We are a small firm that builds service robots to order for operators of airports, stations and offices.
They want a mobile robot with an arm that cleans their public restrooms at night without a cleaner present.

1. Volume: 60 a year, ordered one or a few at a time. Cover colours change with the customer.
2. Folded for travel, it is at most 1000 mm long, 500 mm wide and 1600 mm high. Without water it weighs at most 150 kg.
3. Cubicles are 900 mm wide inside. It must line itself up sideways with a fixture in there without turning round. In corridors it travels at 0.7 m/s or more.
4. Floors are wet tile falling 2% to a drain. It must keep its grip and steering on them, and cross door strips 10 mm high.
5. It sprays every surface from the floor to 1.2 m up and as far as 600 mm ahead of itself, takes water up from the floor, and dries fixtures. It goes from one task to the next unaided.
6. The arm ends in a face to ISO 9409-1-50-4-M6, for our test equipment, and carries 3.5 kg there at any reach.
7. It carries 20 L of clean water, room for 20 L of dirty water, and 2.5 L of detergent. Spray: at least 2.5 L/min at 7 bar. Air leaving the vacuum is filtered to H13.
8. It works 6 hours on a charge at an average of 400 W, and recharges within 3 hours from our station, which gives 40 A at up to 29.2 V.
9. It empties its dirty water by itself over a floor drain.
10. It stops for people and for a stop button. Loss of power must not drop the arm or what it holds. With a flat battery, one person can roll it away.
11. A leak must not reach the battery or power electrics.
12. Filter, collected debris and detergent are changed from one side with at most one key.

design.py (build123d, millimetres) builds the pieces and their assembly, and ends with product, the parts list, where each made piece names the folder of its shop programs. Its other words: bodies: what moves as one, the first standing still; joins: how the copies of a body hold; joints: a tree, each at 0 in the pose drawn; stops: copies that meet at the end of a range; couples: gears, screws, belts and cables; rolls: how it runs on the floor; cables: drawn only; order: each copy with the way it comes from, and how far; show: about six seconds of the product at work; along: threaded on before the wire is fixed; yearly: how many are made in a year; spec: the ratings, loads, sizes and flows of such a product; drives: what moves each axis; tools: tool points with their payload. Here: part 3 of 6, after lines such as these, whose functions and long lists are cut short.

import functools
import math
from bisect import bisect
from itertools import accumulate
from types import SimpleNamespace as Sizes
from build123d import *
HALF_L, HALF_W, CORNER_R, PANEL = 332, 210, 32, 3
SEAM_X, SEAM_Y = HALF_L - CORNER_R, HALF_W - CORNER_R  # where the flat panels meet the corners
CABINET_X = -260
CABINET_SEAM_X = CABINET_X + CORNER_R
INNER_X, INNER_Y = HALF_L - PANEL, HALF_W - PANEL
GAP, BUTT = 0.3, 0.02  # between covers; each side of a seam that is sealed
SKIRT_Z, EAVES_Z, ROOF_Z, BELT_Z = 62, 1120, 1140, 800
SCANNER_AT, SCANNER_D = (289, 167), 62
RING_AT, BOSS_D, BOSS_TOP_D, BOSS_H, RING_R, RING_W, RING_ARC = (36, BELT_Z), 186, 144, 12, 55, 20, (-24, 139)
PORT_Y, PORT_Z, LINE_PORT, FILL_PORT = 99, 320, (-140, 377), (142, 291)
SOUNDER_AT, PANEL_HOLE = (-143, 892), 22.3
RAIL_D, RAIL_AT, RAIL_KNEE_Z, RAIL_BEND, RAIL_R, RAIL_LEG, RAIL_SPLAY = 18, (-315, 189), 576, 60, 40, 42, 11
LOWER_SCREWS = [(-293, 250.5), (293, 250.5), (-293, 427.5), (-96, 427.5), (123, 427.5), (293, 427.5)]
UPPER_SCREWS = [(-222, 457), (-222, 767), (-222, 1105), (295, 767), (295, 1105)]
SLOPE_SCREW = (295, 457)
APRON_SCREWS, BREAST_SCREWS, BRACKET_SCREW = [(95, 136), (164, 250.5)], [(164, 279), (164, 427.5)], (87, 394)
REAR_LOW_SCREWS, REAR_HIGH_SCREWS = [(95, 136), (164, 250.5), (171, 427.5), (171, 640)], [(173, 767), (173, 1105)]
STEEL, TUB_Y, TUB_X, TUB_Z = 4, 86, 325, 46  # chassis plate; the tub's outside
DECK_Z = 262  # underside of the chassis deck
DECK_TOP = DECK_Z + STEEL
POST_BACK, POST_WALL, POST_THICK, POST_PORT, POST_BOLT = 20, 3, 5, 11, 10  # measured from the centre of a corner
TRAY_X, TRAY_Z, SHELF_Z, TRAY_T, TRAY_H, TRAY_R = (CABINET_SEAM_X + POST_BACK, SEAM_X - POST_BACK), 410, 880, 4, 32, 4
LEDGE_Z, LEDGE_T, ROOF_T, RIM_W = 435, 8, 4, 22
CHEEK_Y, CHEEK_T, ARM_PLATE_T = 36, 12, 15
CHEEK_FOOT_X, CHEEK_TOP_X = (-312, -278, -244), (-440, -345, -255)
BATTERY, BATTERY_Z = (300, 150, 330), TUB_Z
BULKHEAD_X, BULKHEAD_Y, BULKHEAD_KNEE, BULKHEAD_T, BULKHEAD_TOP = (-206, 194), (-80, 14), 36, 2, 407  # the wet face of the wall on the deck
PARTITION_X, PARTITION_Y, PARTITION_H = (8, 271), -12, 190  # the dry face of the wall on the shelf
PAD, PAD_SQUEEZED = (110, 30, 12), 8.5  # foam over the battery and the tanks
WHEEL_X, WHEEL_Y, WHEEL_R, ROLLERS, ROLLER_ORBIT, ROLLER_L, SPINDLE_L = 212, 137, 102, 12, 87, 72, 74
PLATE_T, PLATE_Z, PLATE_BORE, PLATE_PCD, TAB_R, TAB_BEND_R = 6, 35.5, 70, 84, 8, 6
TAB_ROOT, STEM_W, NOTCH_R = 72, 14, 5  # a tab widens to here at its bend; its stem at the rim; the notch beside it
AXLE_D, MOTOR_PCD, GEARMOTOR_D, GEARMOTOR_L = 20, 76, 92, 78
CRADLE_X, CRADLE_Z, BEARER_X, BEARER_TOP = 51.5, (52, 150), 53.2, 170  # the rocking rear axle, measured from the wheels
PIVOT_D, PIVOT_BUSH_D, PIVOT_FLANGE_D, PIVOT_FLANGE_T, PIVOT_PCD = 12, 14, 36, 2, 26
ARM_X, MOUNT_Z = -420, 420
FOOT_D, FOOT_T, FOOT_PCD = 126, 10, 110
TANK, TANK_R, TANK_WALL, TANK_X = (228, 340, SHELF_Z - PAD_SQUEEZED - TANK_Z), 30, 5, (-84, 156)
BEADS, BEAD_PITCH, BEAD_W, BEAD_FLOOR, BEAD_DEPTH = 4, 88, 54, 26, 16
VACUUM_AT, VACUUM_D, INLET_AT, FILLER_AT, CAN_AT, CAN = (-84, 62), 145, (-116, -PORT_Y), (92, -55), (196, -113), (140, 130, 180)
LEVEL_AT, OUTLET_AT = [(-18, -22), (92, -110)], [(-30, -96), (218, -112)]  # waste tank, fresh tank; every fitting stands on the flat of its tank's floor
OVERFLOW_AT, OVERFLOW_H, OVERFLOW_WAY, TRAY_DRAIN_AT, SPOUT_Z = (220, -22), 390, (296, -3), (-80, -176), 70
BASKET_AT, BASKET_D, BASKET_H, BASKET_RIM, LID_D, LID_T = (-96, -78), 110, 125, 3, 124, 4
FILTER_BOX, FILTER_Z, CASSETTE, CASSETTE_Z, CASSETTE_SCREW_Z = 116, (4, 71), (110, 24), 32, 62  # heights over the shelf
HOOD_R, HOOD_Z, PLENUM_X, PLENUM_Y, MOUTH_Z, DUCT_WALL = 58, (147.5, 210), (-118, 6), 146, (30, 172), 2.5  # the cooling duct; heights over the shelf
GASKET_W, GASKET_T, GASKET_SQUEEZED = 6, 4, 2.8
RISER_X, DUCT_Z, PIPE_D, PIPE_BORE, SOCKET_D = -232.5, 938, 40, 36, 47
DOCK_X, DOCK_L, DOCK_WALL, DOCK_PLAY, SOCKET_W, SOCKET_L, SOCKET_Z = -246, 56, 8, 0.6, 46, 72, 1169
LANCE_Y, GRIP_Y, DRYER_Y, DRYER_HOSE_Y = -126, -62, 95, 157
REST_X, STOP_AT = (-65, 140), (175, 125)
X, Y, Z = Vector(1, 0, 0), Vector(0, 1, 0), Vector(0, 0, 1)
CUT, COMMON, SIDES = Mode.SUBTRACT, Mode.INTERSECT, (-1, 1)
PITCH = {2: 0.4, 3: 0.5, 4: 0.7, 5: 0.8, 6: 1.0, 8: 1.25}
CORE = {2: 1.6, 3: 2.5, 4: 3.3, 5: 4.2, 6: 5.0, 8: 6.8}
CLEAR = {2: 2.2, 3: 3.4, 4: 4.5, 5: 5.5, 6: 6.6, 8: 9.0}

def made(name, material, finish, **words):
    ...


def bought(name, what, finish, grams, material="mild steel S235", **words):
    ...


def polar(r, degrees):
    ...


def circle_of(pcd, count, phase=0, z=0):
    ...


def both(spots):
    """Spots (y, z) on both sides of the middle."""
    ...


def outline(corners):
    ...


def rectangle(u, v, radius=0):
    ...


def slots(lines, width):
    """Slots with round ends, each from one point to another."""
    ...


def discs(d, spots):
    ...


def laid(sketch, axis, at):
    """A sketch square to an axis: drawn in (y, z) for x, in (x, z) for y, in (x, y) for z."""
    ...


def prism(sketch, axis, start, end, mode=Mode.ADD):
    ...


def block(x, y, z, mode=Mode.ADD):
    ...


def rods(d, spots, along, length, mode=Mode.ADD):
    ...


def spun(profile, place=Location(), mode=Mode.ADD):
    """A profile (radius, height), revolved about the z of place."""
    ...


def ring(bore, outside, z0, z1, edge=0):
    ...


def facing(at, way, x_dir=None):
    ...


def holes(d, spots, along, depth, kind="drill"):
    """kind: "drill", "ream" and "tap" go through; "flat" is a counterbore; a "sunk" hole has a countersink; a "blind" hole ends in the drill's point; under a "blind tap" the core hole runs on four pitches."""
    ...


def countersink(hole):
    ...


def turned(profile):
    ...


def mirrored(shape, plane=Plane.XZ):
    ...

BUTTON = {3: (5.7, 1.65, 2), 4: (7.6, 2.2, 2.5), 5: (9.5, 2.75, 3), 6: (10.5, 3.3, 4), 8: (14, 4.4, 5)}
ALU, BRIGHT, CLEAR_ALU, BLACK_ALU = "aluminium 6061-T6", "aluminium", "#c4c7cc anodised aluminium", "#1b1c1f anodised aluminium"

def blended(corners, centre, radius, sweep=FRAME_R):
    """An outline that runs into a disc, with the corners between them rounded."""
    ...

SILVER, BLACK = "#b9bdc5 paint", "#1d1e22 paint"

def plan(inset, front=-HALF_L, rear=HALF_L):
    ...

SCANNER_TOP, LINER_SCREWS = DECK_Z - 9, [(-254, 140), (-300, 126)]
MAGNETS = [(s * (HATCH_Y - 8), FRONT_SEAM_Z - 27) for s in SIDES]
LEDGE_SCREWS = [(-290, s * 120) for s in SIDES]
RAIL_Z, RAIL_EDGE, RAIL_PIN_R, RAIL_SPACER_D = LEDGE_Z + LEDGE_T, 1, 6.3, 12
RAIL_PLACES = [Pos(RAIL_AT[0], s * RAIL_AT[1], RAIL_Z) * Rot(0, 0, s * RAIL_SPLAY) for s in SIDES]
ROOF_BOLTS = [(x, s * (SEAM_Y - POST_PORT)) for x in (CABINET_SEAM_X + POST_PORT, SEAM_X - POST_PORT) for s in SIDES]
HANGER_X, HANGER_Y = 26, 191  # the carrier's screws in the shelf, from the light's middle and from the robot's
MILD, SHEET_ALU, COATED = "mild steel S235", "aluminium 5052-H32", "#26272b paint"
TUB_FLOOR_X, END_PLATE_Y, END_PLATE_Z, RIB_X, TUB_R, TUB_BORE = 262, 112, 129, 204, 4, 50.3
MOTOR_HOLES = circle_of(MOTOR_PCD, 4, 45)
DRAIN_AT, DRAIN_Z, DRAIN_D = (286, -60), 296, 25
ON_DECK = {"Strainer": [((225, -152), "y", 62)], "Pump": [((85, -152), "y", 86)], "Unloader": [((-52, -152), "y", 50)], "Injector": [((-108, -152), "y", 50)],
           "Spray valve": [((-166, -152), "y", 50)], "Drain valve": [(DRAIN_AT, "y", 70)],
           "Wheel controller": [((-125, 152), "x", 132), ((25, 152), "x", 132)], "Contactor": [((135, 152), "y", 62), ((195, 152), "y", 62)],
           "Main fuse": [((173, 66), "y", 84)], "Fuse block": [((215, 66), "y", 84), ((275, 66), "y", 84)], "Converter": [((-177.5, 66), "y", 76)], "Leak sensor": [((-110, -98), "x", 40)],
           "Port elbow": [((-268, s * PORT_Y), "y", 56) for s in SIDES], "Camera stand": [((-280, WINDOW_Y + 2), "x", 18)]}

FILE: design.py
ON_SHELF = {"Computer": [((80, 112), "y", 124)], "Arm controller": [((208, 158), "x", 108)], "Safety relay": [((208, 92), "x", 108)], "Router": [((80, 16), "x", 98)],
            "Level switch": [(at, "y", 40) for at in LEVEL_AT], "Filler": [(FILLER_AT, "x", 40)], "Cooling duct": [((sum(PLENUM_X) / 2, 165), "x", 138)]}
VALVE_BOARD_AT, VALVE_BOARD = (208, 26), (100, 56)
VALVE_BOARD_HOLES = [(s * (VALVE_BOARD[0] / 2 - 4), t * (VALVE_BOARD[1] / 2 - 4)) for s in SIDES for t in SIDES]
VALVE_PLUGS = [(x, y) for y in (-20, 20) for x in (-32, -16, 0, 16, 32)]
STRAP_W, STRAP_T, STRAP_FOOT = 40, 2, 20
VACUUM_EARS = [tuple(c + v for c, v in zip(VACUUM_AT, polar(VACUUM_D / 2 + 8, a))) for a in (65, 180, 330)]
LID_EARS = [tuple(c + v for c, v in zip(BASKET_AT, polar(LID_D / 2 + 10, a))) for a in (135, 315)]
SUPPLY_WAY, CABLE_WAYS = (-180, 0), [(-178, -45), (169, 0)]  # in the deck, for the supply and for the wheel motors' leads
SCUPPERS, SCUPPER_D = [(-216, -140), (-216, 140), (-60, -104), (110, -100)], 10  # they drain the deck's wet side, outside the tub


def ears(at, way, span):
    return [(at[0] + s * span / 2 * (way == "x"), at[1] + s * span / 2 * (way == "y")) for s in SIDES]


def all_ears(table):
    return [spot for places in table.values() for place in places for spot in ears(*place)]


def folded(line, t, r):
    """The section of a strip t thick, lying to the left of line, whose bends have the inside radius r."""
    ways = [(Vector(b) - Vector(a)).normalized() for a, b in zip(line, line[1:])]
    near, far = [], []
    for k, p in enumerate(line):
        a, b = ways[max(k - 1, 0)], ways[min(k, len(ways) - 1)]
        turn = a.cross(b).Z
        near.append((*p, bool(turn) * (r + t * (turn > 0))))
        far.append((*tuple(Vector(p) + Z.cross(a + b) * t / (1 + a.dot(b)))[:2], bool(turn) * (r + t * (turn < 0))))
    return outline(near + far[::-1])


def tub_side():
    return [(-TUB_FLOOR_X, TUB_Z), (TUB_FLOOR_X, TUB_Z), (TUB_FLOOR_X, TUB_Z + 30), (TUB_X, END_PLATE_Z), (TUB_X, DECK_Z), (-TUB_X, DECK_Z), (-TUB_X, END_PLATE_Z), (-TUB_FLOOR_X, TUB_Z + 30)]


@made("Tub half", MILD, COATED)
def make_tub_half():
    """The far wall and half the front floor; the two halves are welded along the middle. The floor is open under the battery, and the wall round the rear axle."""
    with BuildPart() as part:
        prism(folded([(0, TUB_Z), (TUB_Y, TUB_Z), (TUB_Y, DECK_Z)], STEEL, TUB_R), "x", -TUB_X, TUB_X)
        prism(outline(tub_side()), "y", 0, TUB_Y, COMMON)
        block((-WELL_X, TUB_X), (0, TUB_Y), (TUB_Z, WELL_Z), CUT)
        prism(axle_window(), "y", 0, TUB_Y, CUT)
        holes(4, [(x, y, TUB_Z) for x, y in [*FLOOR_SCREWS, *CHARGE_SCREWS] if x < 0 < y], Z, STEEL, "tap")
        prism(Pos(-WHEEL_X, WHEEL_R) * motor_seat(), "y", TUB_Y - STEEL, TUB_Y, CUT)
    return part.part


@made("Near tub half", MILD, COATED)
def make_near_tub_half():
    return mirrored(make_tub_half())


def axle_window():
    return rectangle((WHEEL_X - BEARER_X, WHEEL_X + BEARER_X), (0, CRADLE_Z[1] + 4), 4)


def motor_seat():
    return discs(TUB_BORE, [(0, 0)]) + discs(CLEAR[5], MOTOR_HOLES)


WELL_X, WELL_Z, FLOOR_SCREWS = BATTERY[0] / 2 + 2, TUB_Z + 12, [(s * 170, y) for s in SIDES for y in (-60, -22, 22, 60)]
CHARGE_X, CHARGE_PLATE, CHARGE_SCREWS = -248, (50, 90), [(-240, s * 37) for s in SIDES]  # at the front, far from the drains
ISOLATOR_AT, ISOLATOR_SCREWS = (-280, 215), [(-280 + s * 9, -s * 14) for s in SIDES]  # x and z; it hangs under the deck, behind the hatch
RELEASE_Y, FREEWHEEL_Y, FREEWHEEL_SCREWS = -60, 58, [(-298, 62), (-262, 57)]  # beside it: the button that frees J1, and the handle that frees the wheels
PIVOT_HOLES = circle_of(PIVOT_PCD, 2)
# The rear wheels rock 3 up and down, so all four bear on a floor that falls 2 % to a drain. At this angle the cradle meets the rear floor.
ROCK = round(math.degrees(math.atan2(CRADLE_Z[0] - TUB_Z - STEEL, TUB_Y)), 2)


@made("Rear floor", MILD, COATED)
def make_rear_floor():
    with BuildPart() as part:
        prism(rectangle((WELL_X, WHEEL_X + BEARER_X + STEEL), (-TUB_Y, TUB_Y), 2), "z", TUB_Z, TUB_Z + STEEL)
        holes(4, [(x, y, TUB_Z) for x, y in FLOOR_SCREWS if x > 0], Z, STEEL, "tap")
    return part.part


def cross_plate(low, high):
    """Spans the tub, with a hole on each side to save weight; z = 0 on the pivot."""
    prism(rectangle((STEEL - TUB_Y, TUB_Y - STEEL), (low - WHEEL_R, high - WHEEL_R)) - discs(40, [(s * 50, 0) for s in SIDES]), "x", 0, STEEL)


@made("Axle bearer", MILD, COATED)
def make_axle_bearer():
    with BuildPart() as part:
        cross_plate(TUB_Z + STEEL, BEARER_TOP)
        holes(PIVOT_D, [(STEEL, 0, 0)], -X, STEEL, "ream")
        holes(4, [(STEEL, u, v) for u, v, _ in PIVOT_HOLES], -X, STEEL, "tap")
    return part.part


@made("Cradle cheek", MILD, COATED)
def make_cradle_cheek():
    with BuildPart() as part:
        cross_plate(CRADLE_Z[0] + STEEL, CRADLE_Z[1])
        holes(PIVOT_BUSH_D, [(STEEL, 0, 0)], -X, STEEL, "ream")
    return part.part


@made("Cradle side", MILD, COATED)
def make_cradle_side():
    with BuildPart() as part:
        prism(rectangle((-CRADLE_X, CRADLE_X), [z - WHEEL_R for z in CRADLE_Z]) - motor_seat(), "y", TUB_Y - STEEL, TUB_Y)
    return part.part


@bought("Pivot bush", "flanged polymer plain bush 12 x 14 x 5", "#55585c plastic", 1, "POM")
def make_pivot_bush():
    r, seat = PIVOT_D / 2 + 0.02, PIVOT_BUSH_D / 2 + 0.02
    return turned([(r, -STEEL), (seat, -STEEL, -0.3), (seat, 0), (10, 0), (10, 1), (r, 1)])


@made("Pivot pin", "stainless steel 303", "stainless steel")
def make_pivot_pin():
    r, length = PIVOT_D / 2 - 0.02, 2 * STEEL + BEARER_X - CRADLE_X
    with BuildPart() as part:
        spun([(0, -length), (r, -length, -0.5), (r, 0), (PIVOT_FLANGE_D / 2, 0), (PIVOT_FLANGE_D / 2, PIVOT_FLANGE_T, -0.3), (0, PIVOT_FLANGE_T)])
        holes(CLEAR[4], [(u, v, PIVOT_FLANGE_T) for u, v, _ in PIVOT_HOLES], -Z, PIVOT_FLANGE_T)
    return part.part


@made("Battery floor", MILD, COATED)
def make_battery_floor():
    """With the robot on a lift it comes off, and the battery is let down; the front gearmotors then come out the same way."""
    with BuildPart() as part:
        prism(rectangle((-WELL_X - 30, WELL_X + 30), (-TUB_Y, TUB_Y), 6), "z", TUB_Z - STEEL, TUB_Z)
        rods(CLEAR[4], [(x, y, TUB_Z) for x, y in FLOOR_SCREWS], -Z, STEEL, CUT)
    return part.part


@made("End plate", MILD, COATED)
def make_end_plate():
    with BuildPart() as part:
        prism(rectangle((-END_PLATE_Y, END_PLATE_Y), (END_PLATE_Z, DECK_Z), 2), "x", 0, STEEL)
        rods(60, [(0, 0, ISOLATOR_AT[1])], X, STEEL, CUT)
        rods(PANEL_HOLE, [(0, -RELEASE_Y, ISOLATOR_AT[1])], X, STEEL, CUT)
        rods(48, [(0, -FREEWHEEL_Y, ISOLATOR_AT[1])], X, STEEL, CUT)
        rods(8.1, [(0, y, z) for y, z in MAGNETS], X, STEEL, CUT)
        holes(4, [(0, y, z) for y, z in both(APRON_SCREWS[:1])], X, STEEL, "tap")
    return part.part


@made("Deck rib", MILD, COATED)
def make_deck_rib():
    with BuildPart() as part:
        prism(outline([(TUB_Y, DECK_Z - 50), (TUB_Y + 20, DECK_Z - 50), (200, DECK_Z - 16), (200, DECK_Z), (TUB_Y, DECK_Z)]), "x", -STEEL / 2, STEEL / 2)
    return part.part


POST_CORNERS = {"Short post": (-SEAM_X, -1), "Front post": (CABINET_SEAM_X, -1), "Rear post": (SEAM_X, 1)}  # the corner's centre, and the way it looks along x
POST_BOLTS = [(x - way * POST_PORT, s * (SEAM_Y - POST_PORT)) for x, way in POST_CORNERS.values() for s in SIDES]
SCANNERS = [(-1, -1), (1, -1), (1, 1), (-1, 1)]
LEAD_HOLE, SCANNER_LEADS = 9, [(s * (SCANNER_AT[0] - 24), t * (SCANNER_AT[1] - 4)) for s, t in SCANNERS]
SCANNER_PADS, FILL_X, FILL_SCREWS = [(21, -14), (-14, 21)], -288, [(-9, 2), (9, 2)]
STRAP_SCREW, STRAP_TOP_Z = (0, BATTERY[1] / 2 + STRAP_T + 13), 398  # in the deck; in the bulkhead


@made("Deck", MILD, COATED)
def make_deck():
    top = lambda spots: [(x, y, DECK_TOP) for x, y in spots]
    with BuildPart() as part:
        prism(plan(PANEL + 0.3), "z", DECK_Z, DECK_TOP)
        prism(rectangle(*[(-v / 2 - 1, v / 2 + 1) for v in BATTERY[:2]], 4), "z", DECK_Z, DECK_TOP, CUT)
        rods(HARNESS_HOLE, top([SUPPLY_WAY, *CABLE_WAYS, OVERFLOW_WAY]), -Z, STEEL, CUT)
        rods(SCUPPER_D, top(SCUPPERS), -Z, STEEL, CUT)
        rods(CLEAR[8], top([*POST_BOLTS, *[(RAIL_AT[0], s * RAIL_AT[1]) for s in SIDES]]), -Z, STEEL, CUT)
        rods(CLEAR[6], top([(x, s * (CHEEK_Y + CHEEK_T / 2)) for x in CHEEK_FOOT_X for s in SIDES]), -Z, STEEL, CUT)
        rods(CLEAR[4], top([(s * x, t * y) for x, y in LINER_SCREWS for s in SIDES for t in SIDES]), -Z, STEEL, CUT)
        rods(CLEAR[4], top([(s * (SCANNER_AT[0] + u), t * (SCANNER_AT[1] + v)) for s, t in SCANNERS for u, v in SCANNER_PADS]), -Z, STEEL, CUT)
        rods(CLEAR[4], top([*[(FILL_X + u, FILL_PORT[0] + v) for u, v in FILL_SCREWS], *ISOLATOR_SCREWS, *FREEWHEEL_SCREWS]), -Z, STEEL, CUT)
        rods(LEAD_HOLE, top(SCANNER_LEADS), -Z, STEEL, CUT)
        rods(DRAIN_D + 2, top([DRAIN_AT]), -Z, STEEL, CUT)
        rods(TRAY_DRAIN_HOLE, top([TRAY_DRAIN_AT]), -Z, STEEL, CUT)
        holes(4, top([*all_ears(ON_DECK), STRAP_SCREW]), -Z, STEEL, "tap")
    return part.part


BULKHEAD_WAYS, BULKHEAD_HOLE, BULKHEAD_RUN = (0, 130), 16, 392  # y of the arm's leads, and of the fill valve's and scanner's; their height


def bulkhead_line():
    (front, rear), (near, far), edge = BULKHEAD_X, BULKHEAD_Y, PANEL + GAP
    return [(front, HALF_W - edge), (front, near), (rear - BULKHEAD_KNEE, near), (rear, near + BULKHEAD_KNEE), (rear, far), (HALF_L - edge, far)]


@made("Bulkhead", MILD, COATED)
def make_bulkhead():
    """Seal-welded to the deck, it reaches up to the drip tray. Battery and power electrics lie on its far side, all the plumbing on its near side and before it."""
    with BuildPart() as part:
        prism(folded(bulkhead_line(), BULKHEAD_T, BULKHEAD_T), "z", DECK_TOP, BULKHEAD_TOP)
        holes(BULKHEAD_HOLE, [(BULKHEAD_X[0], y, BULKHEAD_RUN) for y in BULKHEAD_WAYS], X, BULKHEAD_T)
        holes(4, [(0, BULKHEAD_Y[0], STRAP_TOP_Z)], Y, BULKHEAD_T, "tap")
    return part.part


def post_section():
    """The extrusion: round outside for the corner cover, flat for the panels, with a screw port, and a thick place for screws in each wall."""
    r, b, w = CORNER_R - PANEL, -POST_BACK, POST_WALL
    rib = [(-3.5, b + w), (POST_BOLT - 7, b + w), (POST_BOLT - 6, b + 6), (POST_BOLT + 6, b + 6), (POST_BOLT + 7, b + w), (r - POST_THICK, b + w), (r - POST_THICK, -2), (r - w, 0)]
    return [(b, b, 1), (r, b, 1), (r, r, r), (b, r, 1)], [*rib, (r - w, r - w, r - w), *[c[::-1] for c in rib[::-1]], (-3.5, -3.5, 7)]


def post(top, screws, trays, latches=(), side=None):
    """screws: (how far from the corner's centre, z), tapped in both outer faces. latches: those of them that take a quarter-turn latch instead, in the face that the way side enters."""
    r = CORNER_R - PANEL
    with BuildPart() as part:
        prism(outline(post_section()[0]) - outline(post_section()[1]) - discs(CORE[8], [(-POST_PORT, -POST_PORT)]), "z", DECK_TOP, top)
        holes(8, [(-POST_PORT, -POST_PORT, DECK_TOP)], Z, 22, "tap")
        if trays:
            holes(8, [(-POST_PORT, -POST_PORT, top)], -Z, 22, "tap")
        for face, along in ((lambda u, v, z: (u, v, z), -Y), (lambda u, v, z: (v, u, z), -X)):
            latched = latches if side and along == side else ()
            for u, z in screws:
                d, kind = (LATCH_D, "ream") if (u, z) in latched else (4, "tap")
                holes(d, [face(-u, r, z)], along, POST_THICK, kind)
            if trays:
                holes(6, [face(POST_BOLT, -POST_BACK, z + TRAY_BOLT_Z) for z in (TRAY_Z, SHELF_Z)], -along, 6, "tap")
            else:
                holes(4, [face(POST_BOLT, -POST_BACK, LINE_PORT[1] + CLAMP_SCREW)], -along, 6, "tap")
    return part.part


TRAY_BOLT_Z, CLAMP_SCREW, EXTRUDED = 22, 10, "aluminium 6063-T6"
LATCH_D, LATCH_L = 7, 9
FRONT_POST_UPPER = [(x - CABINET_SEAM_X, z) for x, z in UPPER_SCREWS[:3]]
REAR_POST_UPPER = [(SEAM_X - x, z) for x, z in [SLOPE_SCREW, *UPPER_SCREWS[3:]]]
REAR_POST_LOWER = [(SEAM_X - LOWER_SCREWS[5][0], LOWER_SCREWS[5][1]), (SEAM_Y - REAR_LOW_SCREWS[3][0], REAR_LOW_SCREWS[3][1])]


@made("Short post", EXTRUDED, BRIGHT)
def make_short_post():
    return post(LEDGE_Z, [(SEAM_Y - y, z) for y, z in BREAST_SCREWS] + [(SEAM_X + LOWER_SCREWS[2][0], LOWER_SCREWS[2][1])], False)


@made("Front post", EXTRUDED, BRIGHT)
def make_front_post():
    return post(EAVES_Z, FRONT_POST_UPPER, True)


@made("Near front post", EXTRUDED, BRIGHT)
def make_near_front_post():
    return post(EAVES_Z, FRONT_POST_UPPER, True, FRONT_POST_UPPER, -Y)


@made("Rear post", EXTRUDED, BRIGHT)
def make_rear_post():
    return post(EAVES_Z, REAR_POST_UPPER + REAR_POST_LOWER, True)

@made("Near rear post", EXTRUDED, BRIGHT)
def make_near_rear_post():
    return post(EAVES_Z, REAR_POST_UPPER + REAR_POST_LOWER, True, REAR_POST_UPPER, -X)


@bought("Latch receptacle", "knurled press-in receptacle 7 x 9 for a quarter-turn stud, with spring and cam", "stainless steel", 2, "stainless steel 303")
def make_latch_receptacle():
    r = LATCH_D / 2 + 0.02
    return turned([(0, -LATCH_L), (r, -LATCH_L, -0.4), (r, 0), (2, 0), (2, 1 - LATCH_L), (0, 1 - LATCH_L)])


@bought("Latch stud", "captive quarter-turn stud 4 x 10, button head with hexagon socket, a clip for 3 mm panels", "stainless steel", 2, "stainless steel 303")
def make_latch_stud():
    """Its bayonet and its retainer are left out"""
    head, high, key = BUTTON[4]
    with BuildPart() as part:
        spun([(0, -10), (2, -10, -0.6), (2, 0), (head / 2, 0), (head / 2, 0.25 * high), (0.33 * head, high), (0, high)])
        prism(outline([polar(key / math.sqrt(3), 60 * k) for k in range(6)]), "z", 0.45 * high, high, CUT)
    return part.part


TRAY_CORNER = TRAY_T + TRAY_R + 2  # the square cut out of each corner of a tray's floor
TRAY_SEAM = 0.7  # sealant between the cut edges and the piece that closes the corner
HARNESS_WAY, POWER_WAY, HARNESS_HOLE, RETURN_WAY, LINE_HOLE, OUTLET_HOLE = (36, 179), (128, 182), 30, (80, -186), 12, 38  # holes in tray and shelf
HARNESS_WAYS = [*[(HARNESS_WAY[0], s * HARNESS_WAY[1]) for s in SIDES], POWER_WAY]
TRAY_OUTLETS, TRAY_DRAIN_HOLE, SUMP_H = [*OUTLET_AT, OVERFLOW_AT], 16, 12  # the drip tray holds water this deep


def tray():
    """A floor with four upturned edges, z = 0 underneath; its ends are screwed to the posts."""
    (x0, x1), c = TRAY_X, TRAY_CORNER
    with BuildPart() as part:
        prism(folded([(x0, TRAY_H), (x0, 0), (x1, 0), (x1, TRAY_H)], TRAY_T, TRAY_R), "y", -INNER_Y + c, INNER_Y - c)
        prism(folded([(-INNER_Y, TRAY_H), (-INNER_Y, 0), (INNER_Y, 0), (INNER_Y, TRAY_H)], TRAY_T, TRAY_R), "x", x0 + c, x1 - c)
        holes(HARNESS_HOLE, [(x, y, TRAY_T) for x, y in HARNESS_WAYS], -Z, TRAY_T)  # near a bend, so cut after it
        rods(LINE_HOLE, [(*RETURN_WAY, 0)], Z, TRAY_T, CUT)
        for x, along in ((x0, X), (x1, -X)):
            holes(CLEAR[6], [(x, s * (SEAM_Y + POST_BOLT), TRAY_BOLT_Z) for s in SIDES], along, TRAY_T)
    return part.part


@made("Drip tray", SHEET_ALU, CLEAR_ALU)
def make_drip_tray():
    with BuildPart() as part:
        add(tray())
        rods(OUTLET_HOLE, [(x, y, 0) for x, y in TRAY_OUTLETS], Z, TRAY_T, CUT)
        rods(TRAY_DRAIN_HOLE, [(*TRAY_DRAIN_AT, 0)], Z, TRAY_T, CUT)
        for s in SIDES:
            holes(4, [(x, s * INNER_Y, z - TRAY_Z) for x, z in LOWER_SCREWS[3:5]], Y * -s, TRAY_T, "tap")
    return part.part


@made("Tray corner", "PA12", "dark grey plastic")
def make_tray_corner():
    """Bedded in sealant, it closes a corner of the drip tray; the origin is that corner."""
    inside, reach, top = TRAY_T + 0.1, TRAY_CORNER + 6, TRAY_T + SUMP_H
    cove = outline([(inside, inside, TRAY_R), (reach, inside), (reach, top), (inside, top)])
    with BuildPart() as part:
        prism(cove, "x", inside, reach)
        prism(cove, "y", inside, reach, COMMON)
        block((0.2, TRAY_CORNER - TRAY_SEAM), (0.2, TRAY_CORNER - TRAY_SEAM), (0, top))
    return part.part


@bought("Outlet seal", "lipped EPDM sleeve 33 x 38 x 4", "black rubber", 3, "rubber EPDM")
def make_outlet_seal():
    r = OUTLET_HOLE / 2
    return turned([(16.7, -2), (r + 2, -2), (r + 2, 0), (r, 0), (r, TRAY_T), (17.4, TRAY_T), (16.7, TRAY_T - 1)])


@bought("Tray drain", "flush drain fitting for a 16 hole, push-in for a 10 line, PVC", "grey plastic", 7, "PVC")
def make_tray_drain():
    r = TRAY_DRAIN_HOLE / 2 - 0.1
    return turned([(5, -16), (r, -16, -0.5), (r, TRAY_T), (r + 3, TRAY_T), (r + 3, TRAY_T + 0.8), (4, TRAY_T + 0.8), (4, -4), (5, -4)])


CAGE_D, NIPPLE_D, SEAL_WALL = 70, 24, 4
TANK_OPENINGS = [[(VACUUM_AT, CAGE_D), (BASKET_AT, BASKET_D), (LEVEL_AT[0], NIPPLE_D)], [(FILLER_AT, NIPPLE_D), (LEVEL_AT[1], NIPPLE_D)]]  # with the pipe that goes in
CAN_SCREWS = [(CAN_AT[0], CAN_AT[1] + s * (CAN[1] / 2 + STRAP_T + 8)) for s in SIDES]
PARTITION_SCREWS = [(x + s * 22, PARTITION_Y - STRAP_FOOT + 7) for x, s in zip(PARTITION_X, SIDES[::-1])]
SHELF_SCREWS = [*all_ears(ON_SHELF), *VACUUM_EARS, *LID_EARS, *CAN_SCREWS, *PARTITION_SCREWS]
HANGER_SCREWS = [(RING_AT[0] + s * HANGER_X, t * HANGER_Y) for s in SIDES for t in SIDES]
VALVE_BOARD_SCREWS = [(VALVE_BOARD_AT[0] + u, VALVE_BOARD_AT[1] + v) for u, v in VALVE_BOARD_HOLES]


@made("Shelf", SHEET_ALU, CLEAR_ALU)
def make_shelf():
    """Holds the tanks down by foam pads, and carries the vacuum motor, the chemical and the electronics."""
    top = lambda spots: [(x, y, TRAY_T) for x, y in spots]
    with BuildPart() as part:
        add(tray())
        for at, d in sum(TANK_OPENINGS, []):
            rods(d + 2, top([at]), -Z, TRAY_T, CUT)
        holes(4, top(SHELF_SCREWS), -Z, TRAY_T, "tap")
        holes(3, top(VALVE_BOARD_SCREWS), -Z, TRAY_T, "tap")
        holes(4, top(HANGER_SCREWS), -Z, TRAY_T)
    return part.part


def partition_line():
    return [(PARTITION_Y - STRAP_FOOT, 0), (PARTITION_Y, 0), (PARTITION_Y, PARTITION_H)]


@made("Shelf partition", SHEET_ALU, CLEAR_ALU)
def make_shelf_partition():
    """Bedded in sealant, it shields the electronics from the chemical can and the tank's fittings."""
    with BuildPart() as part:
        prism(folded(partition_line(), STRAP_T, STRAP_T), "x", *PARTITION_X)
        holes(CLEAR[4], [(x, y, STRAP_T) for x, y in PARTITION_SCREWS], -Z, STRAP_T)
    return part.part


@made("Ledge", SHEET_ALU, BRIGHT)
def make_ledge():
    """Ties the short posts together and carries the deck cover and the rails."""
    with BuildPart() as part:
        prism(plan(PANEL + 0.5) & rectangle((-340, CABINET_X - 14), (-220, 220)), "z", LEDGE_Z, RAIL_Z)
        rods(CLEAR[8], [(RAIL_AT[0], s * RAIL_AT[1], LEDGE_Z) for s in SIDES], Z, LEDGE_T, CUT)
        holes(5, [(x, y, RAIL_Z) for x, y in LEDGE_SCREWS], -Z, LEDGE_T)
        holes(2.97, [(place * Pos(RAIL_PIN_R)).position for place in RAIL_PLACES], -Z, LEDGE_T, "ream")
    return part.part


DOCKS = (LANCE_Y, GRIP_Y, DRYER_Y)
DOCK_SCREWS = [(DOCK_X + u, s * ((SOCKET_W + DOCK_WALL) / 2 + DOCK_PLAY)) for u, s in ((46, -1), (20, 1))]
REST_SCREWS = [(0, s * 17) for s in SIDES]


@made("Roof deck", SHEET_ALU, BLACK)
def make_roof_deck():
    top = lambda spots: [(x, y, ROOF_Z) for x, y in spots]
    with BuildPart() as part:
        prism(plan(RIM_W, CABINET_X), "z", ROOF_Z - ROOF_T, ROOF_Z)
        rods(CLEAR[8], top(ROOF_BOLTS), -Z, ROOF_T, CUT)
        rods(PANEL_HOLE, top([STOP_AT]), -Z, ROOF_T, CUT)
        rods(4, top([*[(x, y + v) for y in DOCKS for x, v in DOCK_SCREWS], *[(x, v) for x in REST_X for _, v in REST_SCREWS]]), -Z, ROOF_T, CUT)
    return part.part


@made("Roof spacer", ALU, BRIGHT)
def make_roof_spacer():
    return turned(ring(CLEAR[8], 16, 0, ROOF_Z - ROOF_T - EAVES_Z, 0.3))


ARM_PLATE_Z = MOUNT_Z - ARM_PLATE_T


@made("Arm cheek", ALU, BRIGHT)
def make_arm_cheek():
    rear = CHEEK_FOOT_X[-1] + 10
    with BuildPart() as part:
        prism(outline([(-322, DECK_TOP), (rear, DECK_TOP), (rear, ARM_PLATE_Z), (-455, ARM_PLATE_Z), (-455, 380), (-322, 317, 12)]), "y", -CHEEK_T / 2, CHEEK_T / 2)
        prism(outline([(-298, 300, 10), (-258, 300, 10), (-258, 372, 10), (-350, 372, 10), (-298, 338, 10)]), "y", -CHEEK_T, CHEEK_T, CUT)
        holes(6, [(x, 0, DECK_TOP) for x in CHEEK_FOOT_X], Z, 15, "blind tap")
        holes(6, [(x, 0, ARM_PLATE_Z) for x in CHEEK_TOP_X], -Z, 15, "blind tap")
    return part.part


@made("Arm plate", ALU, BRIGHT)
def make_arm_plate():
    spots, y = [(x, s * (CHEEK_Y + CHEEK_T / 2)) for x in CHEEK_TOP_X for s in SIDES], CHEEK_Y + CHEEK_T + 3
    with BuildPart() as part:
        prism(blended([(ARM_X, -y), (CHEEK_TOP_X[-1] + 12, -y, 5), (CHEEK_TOP_X[-1] + 12, y, 5), (ARM_X, y)], (ARM_X, 0), FOOT_D / 2 + 2), "z", ARM_PLATE_Z, MOUNT_Z)
        rods(44, [(ARM_X, 0, ARM_PLATE_Z)], Z, ARM_PLATE_T, CUT)
        prism(rectangle((-335, -268), (-24, 24), 10), "z", ARM_PLATE_Z, MOUNT_Z, CUT)
        holes(11, [(x, y, MOUNT_Z) for x, y in spots], -Z, 7, "flat")
        holes(CLEAR[6], [(x, y, MOUNT_Z - 7) for x, y in spots], -Z, ARM_PLATE_T - 7)
        holes(6, [(ARM_X + u, v, MOUNT_Z) for u, v, _ in circle_of(FOOT_PCD, 6, 30)], -Z, ARM_PLATE_T, "tap")
    return part.part


STRAP_H = BATTERY_Z + BATTERY[2] + PAD_SQUEEZED - DECK_TOP


def strap_line():
    """Down the bulkhead, over the battery, and down to the deck."""
    wall, side = BULKHEAD_Y[0] + BULKHEAD_T, BATTERY[1] / 2 + GAP
    return [(wall, STRAP_TOP_Z + 7 - DECK_TOP), (wall, STRAP_H), (side, STRAP_H), (side, 0), (side + STRAP_T + STRAP_FOOT, 0)]


@made("Battery strap", SHEET_ALU, BRIGHT)
def make_battery_strap():
    with BuildPart() as part:
        prism(folded(strap_line(), STRAP_T, STRAP_T), "x", -STRAP_W / 2, STRAP_W / 2)
        holes(CLEAR[4], [(*STRAP_SCREW, STRAP_T)], -Z, STRAP_T)
        holes(CLEAR[4], [(0, strap_line()[0][0], STRAP_TOP_Z - DECK_TOP)], Y, STRAP_T)
    return part.part


CAN_CUP_H = 24  # low enough for the can to come out at the near side, under the roof


@made("Can holder", "PA12", "dark grey plastic")
def make_can_holder():
    x, y = CAN[0] / 2 + 0.5, CAN[1] / 2 + 0.5
    with BuildPart() as part:
        prism(rectangle((-x - 2, x + 2), (-y - 2, y + 2), 22), "z", 0, CAN_CUP_H)
        prism(rectangle((-10, 10), (-y - 15, y + 15), 3), "z", 0, 2)
        prism(rectangle((-x, x), (-y, y), 20), "z", 2, CAN_CUP_H, CUT)
        rods(CLEAR[4], [(0, v - CAN_AT[1], 0) for _, v in CAN_SCREWS], Z, 2, CUT)
    return part.part


# ================================================================ wheels: z along the axle, outward, 0 in the wheel's middle
WALL_Z = TUB_Y - WHEEL_Y
INNER_BEARING_Z, OUTER_BEARING_Z, HUB_WEB = WALL_Z + 2, -11, (10, 29)
PLATE_HOLES = circle_of(PLATE_PCD, 4, 45)
TAB_KNEE = SPINDLE_L / math.sqrt(2) - PLATE_Z  # where a tab's inner face meets the plate's, along the rim
TAB_START = TAB_KNEE - TAB_BEND_R * math.tan(math.pi / 8)
TAB_REACH = (SPINDLE_L / 2 * math.sqrt(0.5) - TAB_KNEE) * math.sqrt(2) - TAB_KNEE + TAB_START  # from the end of the bend to the hole


def plate_core():
    """A wheel plate without its tabs: a tapered stem for each roller, and a round notch beside each bend."""
    rim, floor, flank = ROLLER_ORBIT + TAB_R, TAB_START - NOTCH_R, TAB_ROOT - 2 * NOTCH_R
    stem = [(rim, TAB_START - STEM_W, 3), (rim, TAB_START), (TAB_ROOT, TAB_START), (TAB_ROOT, floor, NOTCH_R), (flank, floor, NOTCH_R), (flank, TAB_START + 10, 20)]
    with BuildSketch() as sketch:
        add(outline([(*tuple(Vector(c[:2]).rotate(Axis.Z, 360 * k / ROLLERS))[:2], *c[2:]) for k in range(ROLLERS) for c in stem]))
        Circle(PLATE_BORE / 2 + 0.1, mode=CUT)
        add(discs(CLEAR[5], PLATE_HOLES), mode=CUT)
    return sketch.sketch


def tab_outline(start):
    """A tab in the flat, from start along the rim."""
    rim, end = ROLLER_ORBIT + TAB_R, TAB_REACH + TAB_R
    flare = [(ROLLER_ORBIT - TAB_R, TAB_REACH), (TAB_ROOT, 2), (TAB_ROOT, start)]
    return outline([(rim, start), (rim, end, TAB_R), (ROLLER_ORBIT - TAB_R, end, TAB_R), *flare]) - discs(CLEAR[5], [(ROLLER_ORBIT, TAB_REACH)])


@made("Right wheel plate", "stainless steel 304", COATED)
def make_right_wheel_plate():
    hinge = Axis((0, TAB_START, PLATE_Z - TAB_BEND_R), -X)
    root = laid(rectangle((TAB_ROOT, ROLLER_ORBIT + TAB_R), (PLATE_Z, PLATE_Z + PLATE_T)), "y", TAB_START)
    with BuildPart() as tab:
        revolve(root, hinge, 45)
        extrude((Pos(0, TAB_START, PLATE_Z) * tab_outline(0)).rotate(hinge, 45), PLATE_T)
    with BuildPart() as part:
        prism(plate_core(), "z", PLATE_Z, PLATE_Z + PLATE_T)
        with PolarLocations(0, ROLLERS):
            add(tab.part)
        for x, y, _ in PLATE_HOLES:  # countersunk, so that the screws clear the axle housing
            spun([(0, 0), (countersink(5) / 2, 0), (0, countersink(5) / 2)], facing((x, y, PLATE_Z + PLATE_T), -Z), CUT)
    return part.part


@made("Left wheel plate", "stainless steel 304", COATED)
def make_left_wheel_plate():
    return mirrored(make_right_wheel_plate())


ROLLER = "polyurethane roller 30 x 72 for a 204 roller wheel, on two ball bearings, with spindle"


@bought("Roller", ROLLER, "black rubber", 52, "TPU")
def make_roller():
    crown, end = WHEEL_R - ROLLER_ORBIT, 11.4
    with BuildPart() as part:
        with BuildSketch(Plane.XZ):
            with BuildLine():
                ThreePointArc((end, -ROLLER_L / 2), (crown, 0), (end, ROLLER_L / 2))
                Polyline((end, ROLLER_L / 2), (4.53, ROLLER_L / 2), (4.53, -ROLLER_L / 2), (end, -ROLLER_L / 2))
            make_face()
        revolve(axis=Axis.Z)
    return part.part


@bought("Roller spindle", ROLLER, "stainless steel", 24, "stainless steel 304")
def make_roller_spindle():
    with BuildPart() as part:
        spun(ring(0, 9, -SPINDLE_L / 2, SPINDLE_L / 2))
        for s in SIDES:
            holes(5, [(0, 0, s * SPINDLE_L / 2)], Z * -s, 10, "blind tap")
    return part.part


@made("Wheel hub", ALU, CLEAR_ALU)
def make_wheel_hub():
    r, pilot, out = PLATE_PCD / 2 + 6, PLATE_BORE / 2, PLATE_Z + PLATE_T - 2  # stays clear of the screws in the wheel dish
    with BuildPart() as part:
        spun([(31, -out, -0.5), (pilot, -out, -0.5), (pilot, -PLATE_Z), (r, -PLATE_Z, -0.3), (r, 10 - PLATE_Z), (pilot - 1, 10 - PLATE_Z), (pilot - 1, PLATE_Z - 10), (r, PLATE_Z - 10), (r, PLATE_Z, -0.3),
              (pilot, PLATE_Z), (pilot, out, -0.5), (18, out, -0.5), (18, HUB_WEB[1]), (AXLE_D / 2 + 0.01, HUB_WEB[1], -0.5), (AXLE_D / 2 + 0.01, HUB_WEB[0], -0.5), (31, HUB_WEB[0])])
        block((0, AXLE_D / 2 + 2.8), (-3, 3), HUB_WEB, CUT)  # DIN 6885, 6 x 6
        for s in SIDES:
            holes(5, [(x, y, s * PLATE_Z) for x, y, _ in PLATE_HOLES], Z * -s, 10, "tap")
    return part.part


@made("Axle housing", ALU, CLEAR_ALU)
def make_axle_housing():
    w, seat = WALL_Z, 20.99
    with BuildPart() as part:
        spun([(seat, w - 6, -0.5), (25, w - 6, -0.5), (25, w), (GEARMOTOR_D / 2, w, -0.3), (GEARMOTOR_D / 2, w + 8, -0.5), (27, w + 8), (27, 8, -0.5), (seat, 8, -0.5), (seat, OUTER_BEARING_Z), (18.5, OUTER_BEARING_Z),
              (18.5, INNER_BEARING_Z + 12), (seat, INNER_BEARING_Z + 12)])
        holes(9.5, [(x, y, w + 8) for x, y, _ in MOTOR_HOLES], -Z, 5, "flat")
        holes(CLEAR[5], [(x, y, w + 3) for x, y, _ in MOTOR_HOLES], -Z, 3)
    return part.part


AXLE_END, STUB_D = WALL_Z - 36, 15
KEYS = [(6, 16, AXLE_D / 2 - 3.5, sum(HUB_WEB) / 2 - 0.5), (5, 20, STUB_D / 2 - 3, AXLE_END + 14)]  # DIN 6885 A: width, length, floor of the seat, middle


def key_outline(width, length, middle):
    return slots([((0, middle - (length - width) / 2), (0, middle + (length - width) / 2))], width)


@made("Axle", "steel C45", "blackened steel")
def make_axle():
    with BuildPart() as part:
        spun([(0, AXLE_END), (STUB_D / 2 - 0.01, AXLE_END, -0.8), (STUB_D / 2 - 0.01, WALL_Z - 6), (12.5, WALL_Z - 6, -0.3), (12.5, INNER_BEARING_Z), (AXLE_D / 2 + 0.005, INNER_BEARING_Z), (AXLE_D / 2 + 0.005, HUB_WEB[1] - 0.5, -0.8), (0, HUB_WEB[1] - 0.5)])
        holes(8, [(0, 0, HUB_WEB[1] - 0.5)], -Z, 19, "blind tap")
        for width, length, floor, middle in KEYS:
            prism(key_outline(width, length, middle), "x", floor, 12, CUT)
    return part.part


def key(width, length, floor, middle):
    with BuildPart() as part:
        prism(key_outline(width, length, middle), "x", floor, floor + width)
    return part.part


KEY_PIECES = [bought(f"Key {k[0]}x{k[1]}", f"parallel key DIN 6885 A {k[0]}x{k[0]}x{k[1]}", "steel", 4)(functools.partial(key, *k)) for k in KEYS]


@made("Bearing spacer", "free-cutting steel 11SMnPb30", "blackened steel")
def make_bearing_spacer():
    return turned(ring(AXLE_D + 0.2, 25, INNER_BEARING_Z + 12, OUTER_BEARING_Z, 0.3))


@made("Seal sleeve", "stainless steel 303", "stainless steel")
def make_seal_sleeve():
    return turned(ring(AXLE_D + 0.05, 26, OUTER_BEARING_Z + 12, HUB_WEB[0], 0.5))


@bought("Lip seal", "radial shaft seal 26 x 42 x 7, NBR", "black rubber", 10, "rubber NBR")
def make_lip_seal():
    z = OUTER_BEARING_Z + 12
    return turned([(21, z), (21, z + 7), (14, z + 7), (13, z + 3), (14.5, z + 2), (15.5, z + 5.5), (19.5, z + 5.5), (19.5, z)])


@bought("Axle washer", "shaft end washer 8.4 x 30 x 4", "zinc steel", 20)
def make_axle_washer():
    return turned(ring(8.4, 30, 0, 4))


GEARMOTOR = "brushless servo motor 24 V 200 W, geared 25:1, braked, with a cable release for the brake and keyed hollow output 15"
BOWDEN_AT = 70  # the release cable's socket, from the motor's face


@bought("Gearmotor", GEARMOTOR, "blackened steel", 1500)
def make_gearmotor():
    face, r = WALL_Z - STEEL, GEARMOTOR_D / 2
    with BuildPart() as part:
        spun([(25.02, face), (r, face, -0.5), (r, face - 34), (r - 3, face - 34), (r - 3, face - 62, -1), (32, face - 62), (32, face - GEARMOTOR_L, -2), (0, face - GEARMOTOR_L), (0, face - 36), (16.05, face - 36), (16.05, face - 3), (25.02, face - 3)])
        rods(10, [(-30, 0, face - BOWDEN_AT)], -X, r - 33)
        holes(5, [(x, y, face) for x, y, _ in MOTOR_HOLES], -Z, 12, "blind tap")
    return part.part


@bought("Gearmotor output", GEARMOTOR, "steel", 150)
def make_gearmotor_output():
    face = WALL_Z - STEEL
    with BuildPart() as part:
        spun(ring(STUB_D, 32, face - 35.9, face - 3))
        block((0, STUB_D / 2 + 2.3), (-2.5, 2.5), (face - 36, face), CUT)
    return part.part


# ================================================================ water and air
@functools.cache
def tank_body(wall):
    """Drafted one degree from the parting, y = 0; z = 0 underneath. The beads that run round it bear the suction, 17 kPa, and the water."""
    x, y, z = TANK
    lean, flank = y / 2 * math.tan(math.radians(1)), (BEAD_W - BEAD_FLOOR) / 2
    inset = lambda d: outline([(s * u, s * v, r) for s in SIDES for u, v, r in ((x / 2 - lean - d, d - y / 2, TANK_R - d), (x / 2 - d, 0, 0), (x / 2 - lean - d, y / 2 - d, TANK_R - d))])
    floor = BEAD_FLOOR / 2 + wall * math.tan(math.atan2(BEAD_DEPTH, flank) / 2)
    mouth = floor + flank * 1.25
    with BuildPart() as bead:
        block((-x, x), (-y, y), (-mouth, mouth))
        loft([laid(inset(wall + BEAD_DEPTH * depth), "z", at) for at, depth in ((-mouth, -0.25), (-floor, 1), (floor, 1), (mouth, -0.25))], ruled=True, mode=CUT)
    with BuildPart() as part:
        loft([laid(rectangle((-x / 2 + wall + d, x / 2 - wall - d), (wall, z - wall)), "y", at) for at, d in ((-y / 2 + wall, lean), (0, 0), (y / 2 - wall, lean))], ruled=True)
        fillet([e for e in part.edges() if abs(e.center().Y) > 1], TANK_R - wall)
        with Locations(*[(0, 0, z / 2 + (k - (BEADS - 1) / 2) * BEAD_PITCH) for k in range(BEADS)]):
            add(bead.part, mode=CUT)
    return part.part


def tank(k):
    with BuildPart() as part:
        add(tank_body(0))
        add(tank_body(TANK_WALL), mode=CUT)
        for (x, y), d in TANK_OPENINGS[k]:
            holes(d + 2 * SEAL_WALL, [(x - TANK_X[k], y, TANK[2])], -Z, TANK_WALL + 1)
        holes(20, [(x - TANK_X[k], y, 0) for x, y in [OUTLET_AT[k], *[OVERFLOW_AT] * k]], Z, TANK_WALL + 1)
    return part.part


@made("Waste tank", "HDPE", "#d9dad2 plastic")
def make_waste_tank():
    return tank(0)


@made("Fresh tank", "HDPE", "white plastic")
def make_fresh_tank():
    return tank(1)


@functools.cache
def tank_seal(pipe):
    """Seals round the pipe, squeezed by a fifth, whatever the tank's height."""
    @bought(f"Tank seal {pipe}", f"push-in tank grommet for a {pipe} pipe, EPDM", "black rubber", round(pipe / 3), "rubber EPDM")
    def make_tank_seal():
        r, hole = pipe / 2 - 1, pipe / 2 + SEAL_WALL
        return turned([(r + 1.5, 3), (hole + 3, 3, 1), (hole + 3, 0), (hole, 0), (hole, -TANK_WALL - 1), (hole + 1, -TANK_WALL - 1.5), (hole - 1, -TANK_WALL - 4), (r, -TANK_WALL - 4), (r, 0)])
    return make_tank_seal


@made("Foam pad", "foam", "black foam")
def make_foam_pad():
    with BuildPart() as part:
        prism(rectangle(*[(-v / 2, v / 2) for v in PAD[:2]], 3), "z", 0, PAD[2])
    return part.part


def spin_weld_fitting(bore, outside, top=3):
    return turned([(bore / 2, top), (9.9, top), (9.9, 0), (17, 0), (17, -5), (outside / 2, -5), (outside / 2, -22), (bore / 2, -22)])


@bought("Tank outlet", "spin-weld push-in fitting for a 10 line, HDPE", "white plastic", 12, "HDPE")
def make_tank_outlet():
    return spin_weld_fitting(10, 16)


@bought("Tank drain", "spin-weld hose fitting, HDPE, 3/4 inch", "white plastic", 14, "HDPE")
def make_tank_drain():
    return spin_weld_fitting(16, 19)


@bought("Tank overflow", "spin-weld hose fitting with standpipe, HDPE, 3/4 inch", "white plastic", 55, "HDPE")
def make_tank_overflow():
    """Also the fresh tank's vent. Its mouth lies 50 under the filler's, and it passes twice what the fill valve lets in."""
    return spin_weld_fitting(16, 19, OVERFLOW_H)


def foot_plate(name, width):
    """A unit's base, with an ear at each end."""
    _, way, span = {**ON_DECK, **ON_SHELF}[name][0]
    a, b = (-span / 2 - 5, span / 2 + 5), (-width / 2, width / 2)
    prism(rectangle(*((a, b) if way == "x" else (b, a)), 3), "z", 0, 2)
    rods(CLEAR[4], [(x, y, 0) for x, y in ears((0, 0), way, span)], Z, 2, CUT)


WATER_Z, LINE_D, SPRAY_D, DOSE_D, PUSH_IN = 25, 10, 8, 4, 12  # the ports' height; the lines, outside; how deep a line enters its port


def ports(reach, outlet=LINE_D):
    """Push-in ports; the water runs toward -x."""
    rods(LINE_D + 6, [(-reach, 0, WATER_Z)], X, 2 * reach)
    for s, d in zip(SIDES, (outlet, LINE_D)):
        rods(d, [(s * reach, 0, WATER_Z)], X * -s, PUSH_IN, CUT)


@bought("Pump", "diaphragm pump 24 V 100 W, 4 L/min, with a pressure switch that stops it at 11 bar, push-in ports 10", "#202226 plastic", 2600, "PA6-GF30")
def make_pump():
    with BuildPart() as part:
        foot_plate("Pump", 70)
        block((-30, 30), (-22, 22), (2, 26))
        spun([(0, -88), (37, -88, 5), (37, -38), (34, -38), (34, 80, 4), (0, 80)], facing((0, 0, 48), X))
        ports(98)
    return part.part


@bought("Strainer", "line strainer, 80 mesh, push-in ports 10", "clear", 110, "PP")
def make_strainer():
    with BuildPart() as part:
        foot_plate("Strainer", 30)
        spun([(0, 2), (24, 2), (24, 38), (21, 38), (19, 80, 8), (0, 80)])
        ports(34)
    return part.part


def water_block(name, top, outlet=LINE_D):
    with BuildPart() as part:
        foot_plate(name, 26)
        block((-14, 14), (-17, 17), (2, 38))
        spun(top)
        ports(22, outlet)
    return part.part


RETURN_PORT = (21, 0, 60)


@bought("Unloader", "three-port unloader valve, set to 8 bar, 6 L/min, push-in ports 10 and a return port 8", "brass", 330, "brass CW617N")
def make_unloader():
    """It sends 0.8 L/min back to the fresh tank while the tip sprays, and all 4 L/min when the valve is shut or the tip is blocked."""
    with BuildPart() as part:
        add(water_block("Unloader", [(0, 38), (10, 38), (10, 62), (14, 62), (14, 80, 3), (0, 80)]))
        block((0, RETURN_PORT[0]), (-6, 6), (34, 46))
        rods(14, [RETURN_PORT], -Z, RETURN_PORT[2] - 34)
        rods(SPRAY_D, [RETURN_PORT], -Z, PUSH_IN, CUT)
    return part.part


TANK_VALVE_PORT, TANK_VALVE_COIL = (22, 0, -27), 46


@bought("Tank valve", "direct-acting solenoid valve 24 V 6 W, normally closed, bore 6, IP65, with a plug-in stem 10 and a push-in port 10", "#202226 plastic", 110, "PA6-GF30")
def make_tank_valve():
    """Plugged into the fresh tank's outlet, z = 0 at its mouth. It is open only while the pump is fed, so an open strainer or a slipped line cannot empty the tank."""
    reach, _, z = TANK_VALVE_PORT
    with BuildPart() as part:
        spun([(0, z - 13), (12, z - 13, -1), (12, -12, -1), (LINE_D / 2, -12), (LINE_D / 2, PUSH_IN, -0.5), (0, PUSH_IN)])
        rods(26, [(-8, 0, z)], -X, TANK_VALVE_COIL - 8)
        rods(LINE_D + 6, [TANK_VALVE_PORT], -X, reach)
        rods(LINE_D, [TANK_VALVE_PORT], -X, PUSH_IN, CUT)
        rods(6, [(0, 0, PUSH_IN)], -Z, 30, CUT)
    return part.part


@bought("Injector", "solenoid dosing pump 24 V 6 W, 12 bar, on an injection tee with check valve, push-in ports 10 and 4", "brass", 240, "brass CW617N")
def make_injector():
    return water_block("Injector", [(0, 38), (12, 38), (12, 58), (4, 58), (4, 68), (DOSE_D / 2, 68), (DOSE_D / 2, 68 - PUSH_IN), (0, 68 - PUSH_IN)])


@bought("Spray valve", "solenoid valve 24 V 8 W, normally closed, push-in ports 10 and 8", "#202226 plastic", 280, "PA6-GF30")
def make_spray_valve():
    return water_block("Spray valve", [(0, 38), (14, 38), (14, 72, 2), (0, 72)], SPRAY_D)


@bought("Fill valve", "solenoid valve 24 V 8 W, normally closed, limited to 8 L/min, with stainless water coupling and push-in port 8", "stainless steel", 340, "stainless steel 304")
def make_fill_valve():
    with BuildPart() as part:
        block((-16, 16), (-9, 13), (0, 38))
        rods(26, [(0, 0, 38)], Z, 32)
        spun([(0, -54), (5, -54, -1), (5, -50), (7, -50), (7, 23), (0, 23)], facing((0, 0, FILL_PORT[1] - DECK_TOP), X))
        rods(SPRAY_D, [(23, 0, FILL_PORT[1] - DECK_TOP)], -X, PUSH_IN, CUT)
        holes(4, [(u, v, 0) for u, v in FILL_SCREWS], Z, 9, "blind tap")
    return part.part


@bought("Drain valve", "motor ball valve 3/4 inch, 24 V 5 W, two wires, shut by its spring without power, with tail pipe", "#30343c plastic", 420, "PP-GF30")
def make_drain_valve():
    with BuildPart() as part:
        foot_plate("Drain valve", 40)
        block((-25, 25), (-27, 27), (2, 95))
        rods(19, [(0, 0, DRAIN_Z - DECK_TOP)], -X, 36)
        spun(ring(DRAIN_D - 5, DRAIN_D, SPOUT_Z - DECK_TOP, 0))
    return part.part


@bought("Level switch", "reed level switch on a stem, 24 V, with flange", "white plastic", 60, "PP")
def make_level_switch():
    with BuildPart() as part:
        foot_plate("Level switch", 34)
        spun([(0, -150), (4, -150), (4, -140), (11, -140), (11, -115), (4, -115), (4, -30), (NIPPLE_D / 2, -30, -2), (NIPPLE_D / 2, 0), (7, 0), (7, 14), (0, 14)])
    return part.part


FILLER_PORTS = [(0, s * 6, 22) for s in SIDES]  # the unloader's return, the fill line


@bought("Filler", "flanged tank inlet with two separate push-in ports 8", "white plastic", 24, "PP")
def make_filler():
    with BuildPart() as part:
        foot_plate("Filler", 34)
        spun([(0, -30), (NIPPLE_D / 2, -30, -2), (NIPPLE_D / 2, 0), (0, 0)])
        prism(slots([[port[:2] for port in FILLER_PORTS]], 14), "z", 0, FILLER_PORTS[0][2])
        rods(SPRAY_D - 2, FILLER_PORTS, -Z, 52, CUT)
        rods(SPRAY_D, FILLER_PORTS, -Z, PUSH_IN, CUT)
    return part.part


@bought("Chemical can", "3 L jerry can with suction cap", "#e8e4c8 plastic", 260, "HDPE")
def make_chemical_can():
    with BuildPart() as part:
        for wall, mode in ((0, Mode.ADD), (1.5, CUT)):
            with BuildPart(mode=mode) as body:
                block(*[(-v / 2 + wall, v / 2 - wall) for v in CAN[:2]], (wall, CAN[2] - wall))
                fillet(body.edges(), 20 - wall)
        rods(44, [(-25, -35, CAN[2] - 1)], Z, 16)
        rods(DOSE_D, [(-25, -35, CAN[2] - 2)], Z, 17, CUT)
    return part.part


VACUUM_HOLES = [(x - VACUUM_AT[0], y - VACUUM_AT[1], 0) for x, y in VACUUM_EARS]


def vacuum_ears(z0, z1):
    prism(slots([((0.7 * x, 0.7 * y), (x, y)) for x, y, _ in VACUUM_HOLES], 14) - discs(CLEAR[4], VACUUM_HOLES), "z", z0, z1)


@bought("Float cage", "float shut-off for a wet vacuum: cage, ball and seat, with foam face", "#30343c plastic", 90, "PP")
def make_float_cage():
    with BuildPart() as part:
        spun([(20, 4), (52, 4), (52, 0), (CAGE_D / 2, 0), (CAGE_D / 2, -110, -2), (0, -110), (0, -107), (32, -107), (32, -12), (20, 0)])
        for turn in (0, 60, 120):
            prism(Rot(0, 0, turn) * rectangle((-40, 40), (-9, 9)), "z", -100, -32, CUT)
        with Locations((0, 0, -80)):
            Sphere(28)
        vacuum_ears(0, 4)
    return part.part


SHELF_TOP = SHELF_Z + TRAY_T
HORN_X, HORN_Z, MOTOR_Z = -178, 54, FILTER_Z[1] - FILTER_Z[0]  # the motor stands this much higher than on the float cage


@made("Filter box", "PA12", "dark grey plastic")
def make_filter_box():
    """Between float cage and motor: all the air passes its cassette, which draws out toward the near side."""
    (low, high), half, slot = FILTER_Z, FILTER_BOX / 2, CASSETTE[0] / 2 + 0.3
    with BuildPart() as part:
        prism(rectangle((-half, half), (-half, half), 4), "z", low, high)
        vacuum_ears(low, high)
        prism(rectangle((5 - half, half - 5), (5 - half, half - 5), 3), "z", low + 3, high - 3, CUT)
        block((-slot, slot), (-half, slot), (CASSETTE_Z, CASSETTE_Z + CASSETTE[1] + 0.3), CUT)
        rods(10, [(0, -half, CASSETTE_SCREW_Z)], Y, 12)
        rods(5, [(0, -half, CASSETTE_SCREW_Z)], Y, 8, CUT)
        rods(40, [(0, 0, low)], Z, high - low, CUT)
    return part.part


@bought("Filter cassette", "H13 filter cassette 110 x 110 x 24, water-repellent PTFE, with rubber edges and front plate", "white plastic", 90, "PP")
def make_filter_cassette():
    (side, thick), half = CASSETTE, FILTER_BOX / 2
    with BuildPart() as part:
        block((-side / 2, side / 2), (-half, side / 2), (CASSETTE_Z, CASSETTE_Z + thick))  # the room that its pleats fill
        prism(rectangle((-half, half), (CASSETTE_Z - 2.5, FILTER_Z[1]), 2), "y", -half, -half - 4)
        rods(CLEAR[4], [(0, -half, CASSETTE_SCREW_Z)], -Y, 4, CUT)
    return part.part


@bought("Thumb screw", "knurled thumb screw DIN 464 M4 x 10", "stainless steel", 8, "stainless steel 303", threads=[{"male": True, "d": 4, "pitch": PITCH[4], "from": [0, 0, 0], "to": [0, 0, -10]}])
def make_thumb_screw():
    return turned([(0, -10), (2, -10), (2, 0), (4, 0), (4, 6), (8, 6, -0.5), (8, 9.5, -0.5), (0, 9.5)])


@bought("Debris basket", "strainer basket 110 x 125 with slots of 2 and a rubber rim", "#30343c plastic", 110, "PP")
def make_debris_basket():
    """Keeps paper, hair and grit out of the waste tank. Lifted out, it leaves a hole for the hand."""
    r = BASKET_D / 2
    with BuildPart() as part:
        spun([(0, -BASKET_H), (r, -BASKET_H, -3), (r, 0), (LID_D / 2, 0), (LID_D / 2, BASKET_RIM), (r - 2, BASKET_RIM), (r - 2, 2 - BASKET_H, -2), (0, 2 - BASKET_H)])
        with Locations((0, 0, -BASKET_H / 2 - 16)), PolarLocations(r - 1, 48):
            Box(6, 2, BASKET_H - 40, mode=CUT)
    return part.part


@bought("Vacuum motor", "two-stage bypass vacuum motor 24 V 500 W, 145 across, tangential outlet, with its own cooling fan of 10 L/s", "zinc steel", 2500)
def make_vacuum_motor():
    r, horn = VACUUM_D / 2, (HORN_X - VACUUM_AT[0], PORT_Y - VACUUM_AT[1], HORN_Z)
    with BuildPart() as part:
        spun([(0, 4), (r, 4, 3), (r, 80, 8), (44, 80), (44, 140), (50, 140), (50, 165, 8), (0, 165)])
        vacuum_ears(4, 8)
        rods(PIPE_D, [horn], X, -horn[0])
        rods(PIPE_BORE, [horn], X, -horn[0], CUT)
        rods(VACUUM_D - 8, [(0, 0, 12)], Z, 62, CUT)
        rods(40, [(0, 0, 4)], Z, 8, CUT)
    return part.part


MOUTH_Y = INNER_Y - GASKET_SQUEEZED

def mouth_outline(inset):
    return rectangle((PLENUM_X[0] + inset, PLENUM_X[1] - inset), (MOUTH_Z[0] + inset, MOUTH_Z[1] - inset))


def cooling_body(wall):
    """A hood round the motor's frame, and a plenum behind the far side's vents; z = 0 on the shelf."""
    (x0, x1), (x, y), r = (PLENUM_X[0] + wall, PLENUM_X[1] - wall), VACUUM_AT, HOOD_R - wall
    front, back, sill, top = PLENUM_Y + wall, MOUTH_Y - wall, MOUTH_Z[0] + wall, HOOD_Z[1] - wall
    with BuildPart() as part:
        prism(outline([(front, wall), (back - 8, wall), (back - 8, sill), (back, sill), (back, top), (front, top)]), "x", x0, x1)
        prism(outline([(x + 4 - r, y), (x + r - 4, y), (x1, PLENUM_Y), (x1, front + 1), (x0, front + 1), (x0, PLENUM_Y)]) + discs(2 * r, [VACUUM_AT]), "z", HOOD_Z[0] + wall, top)
    return part.part
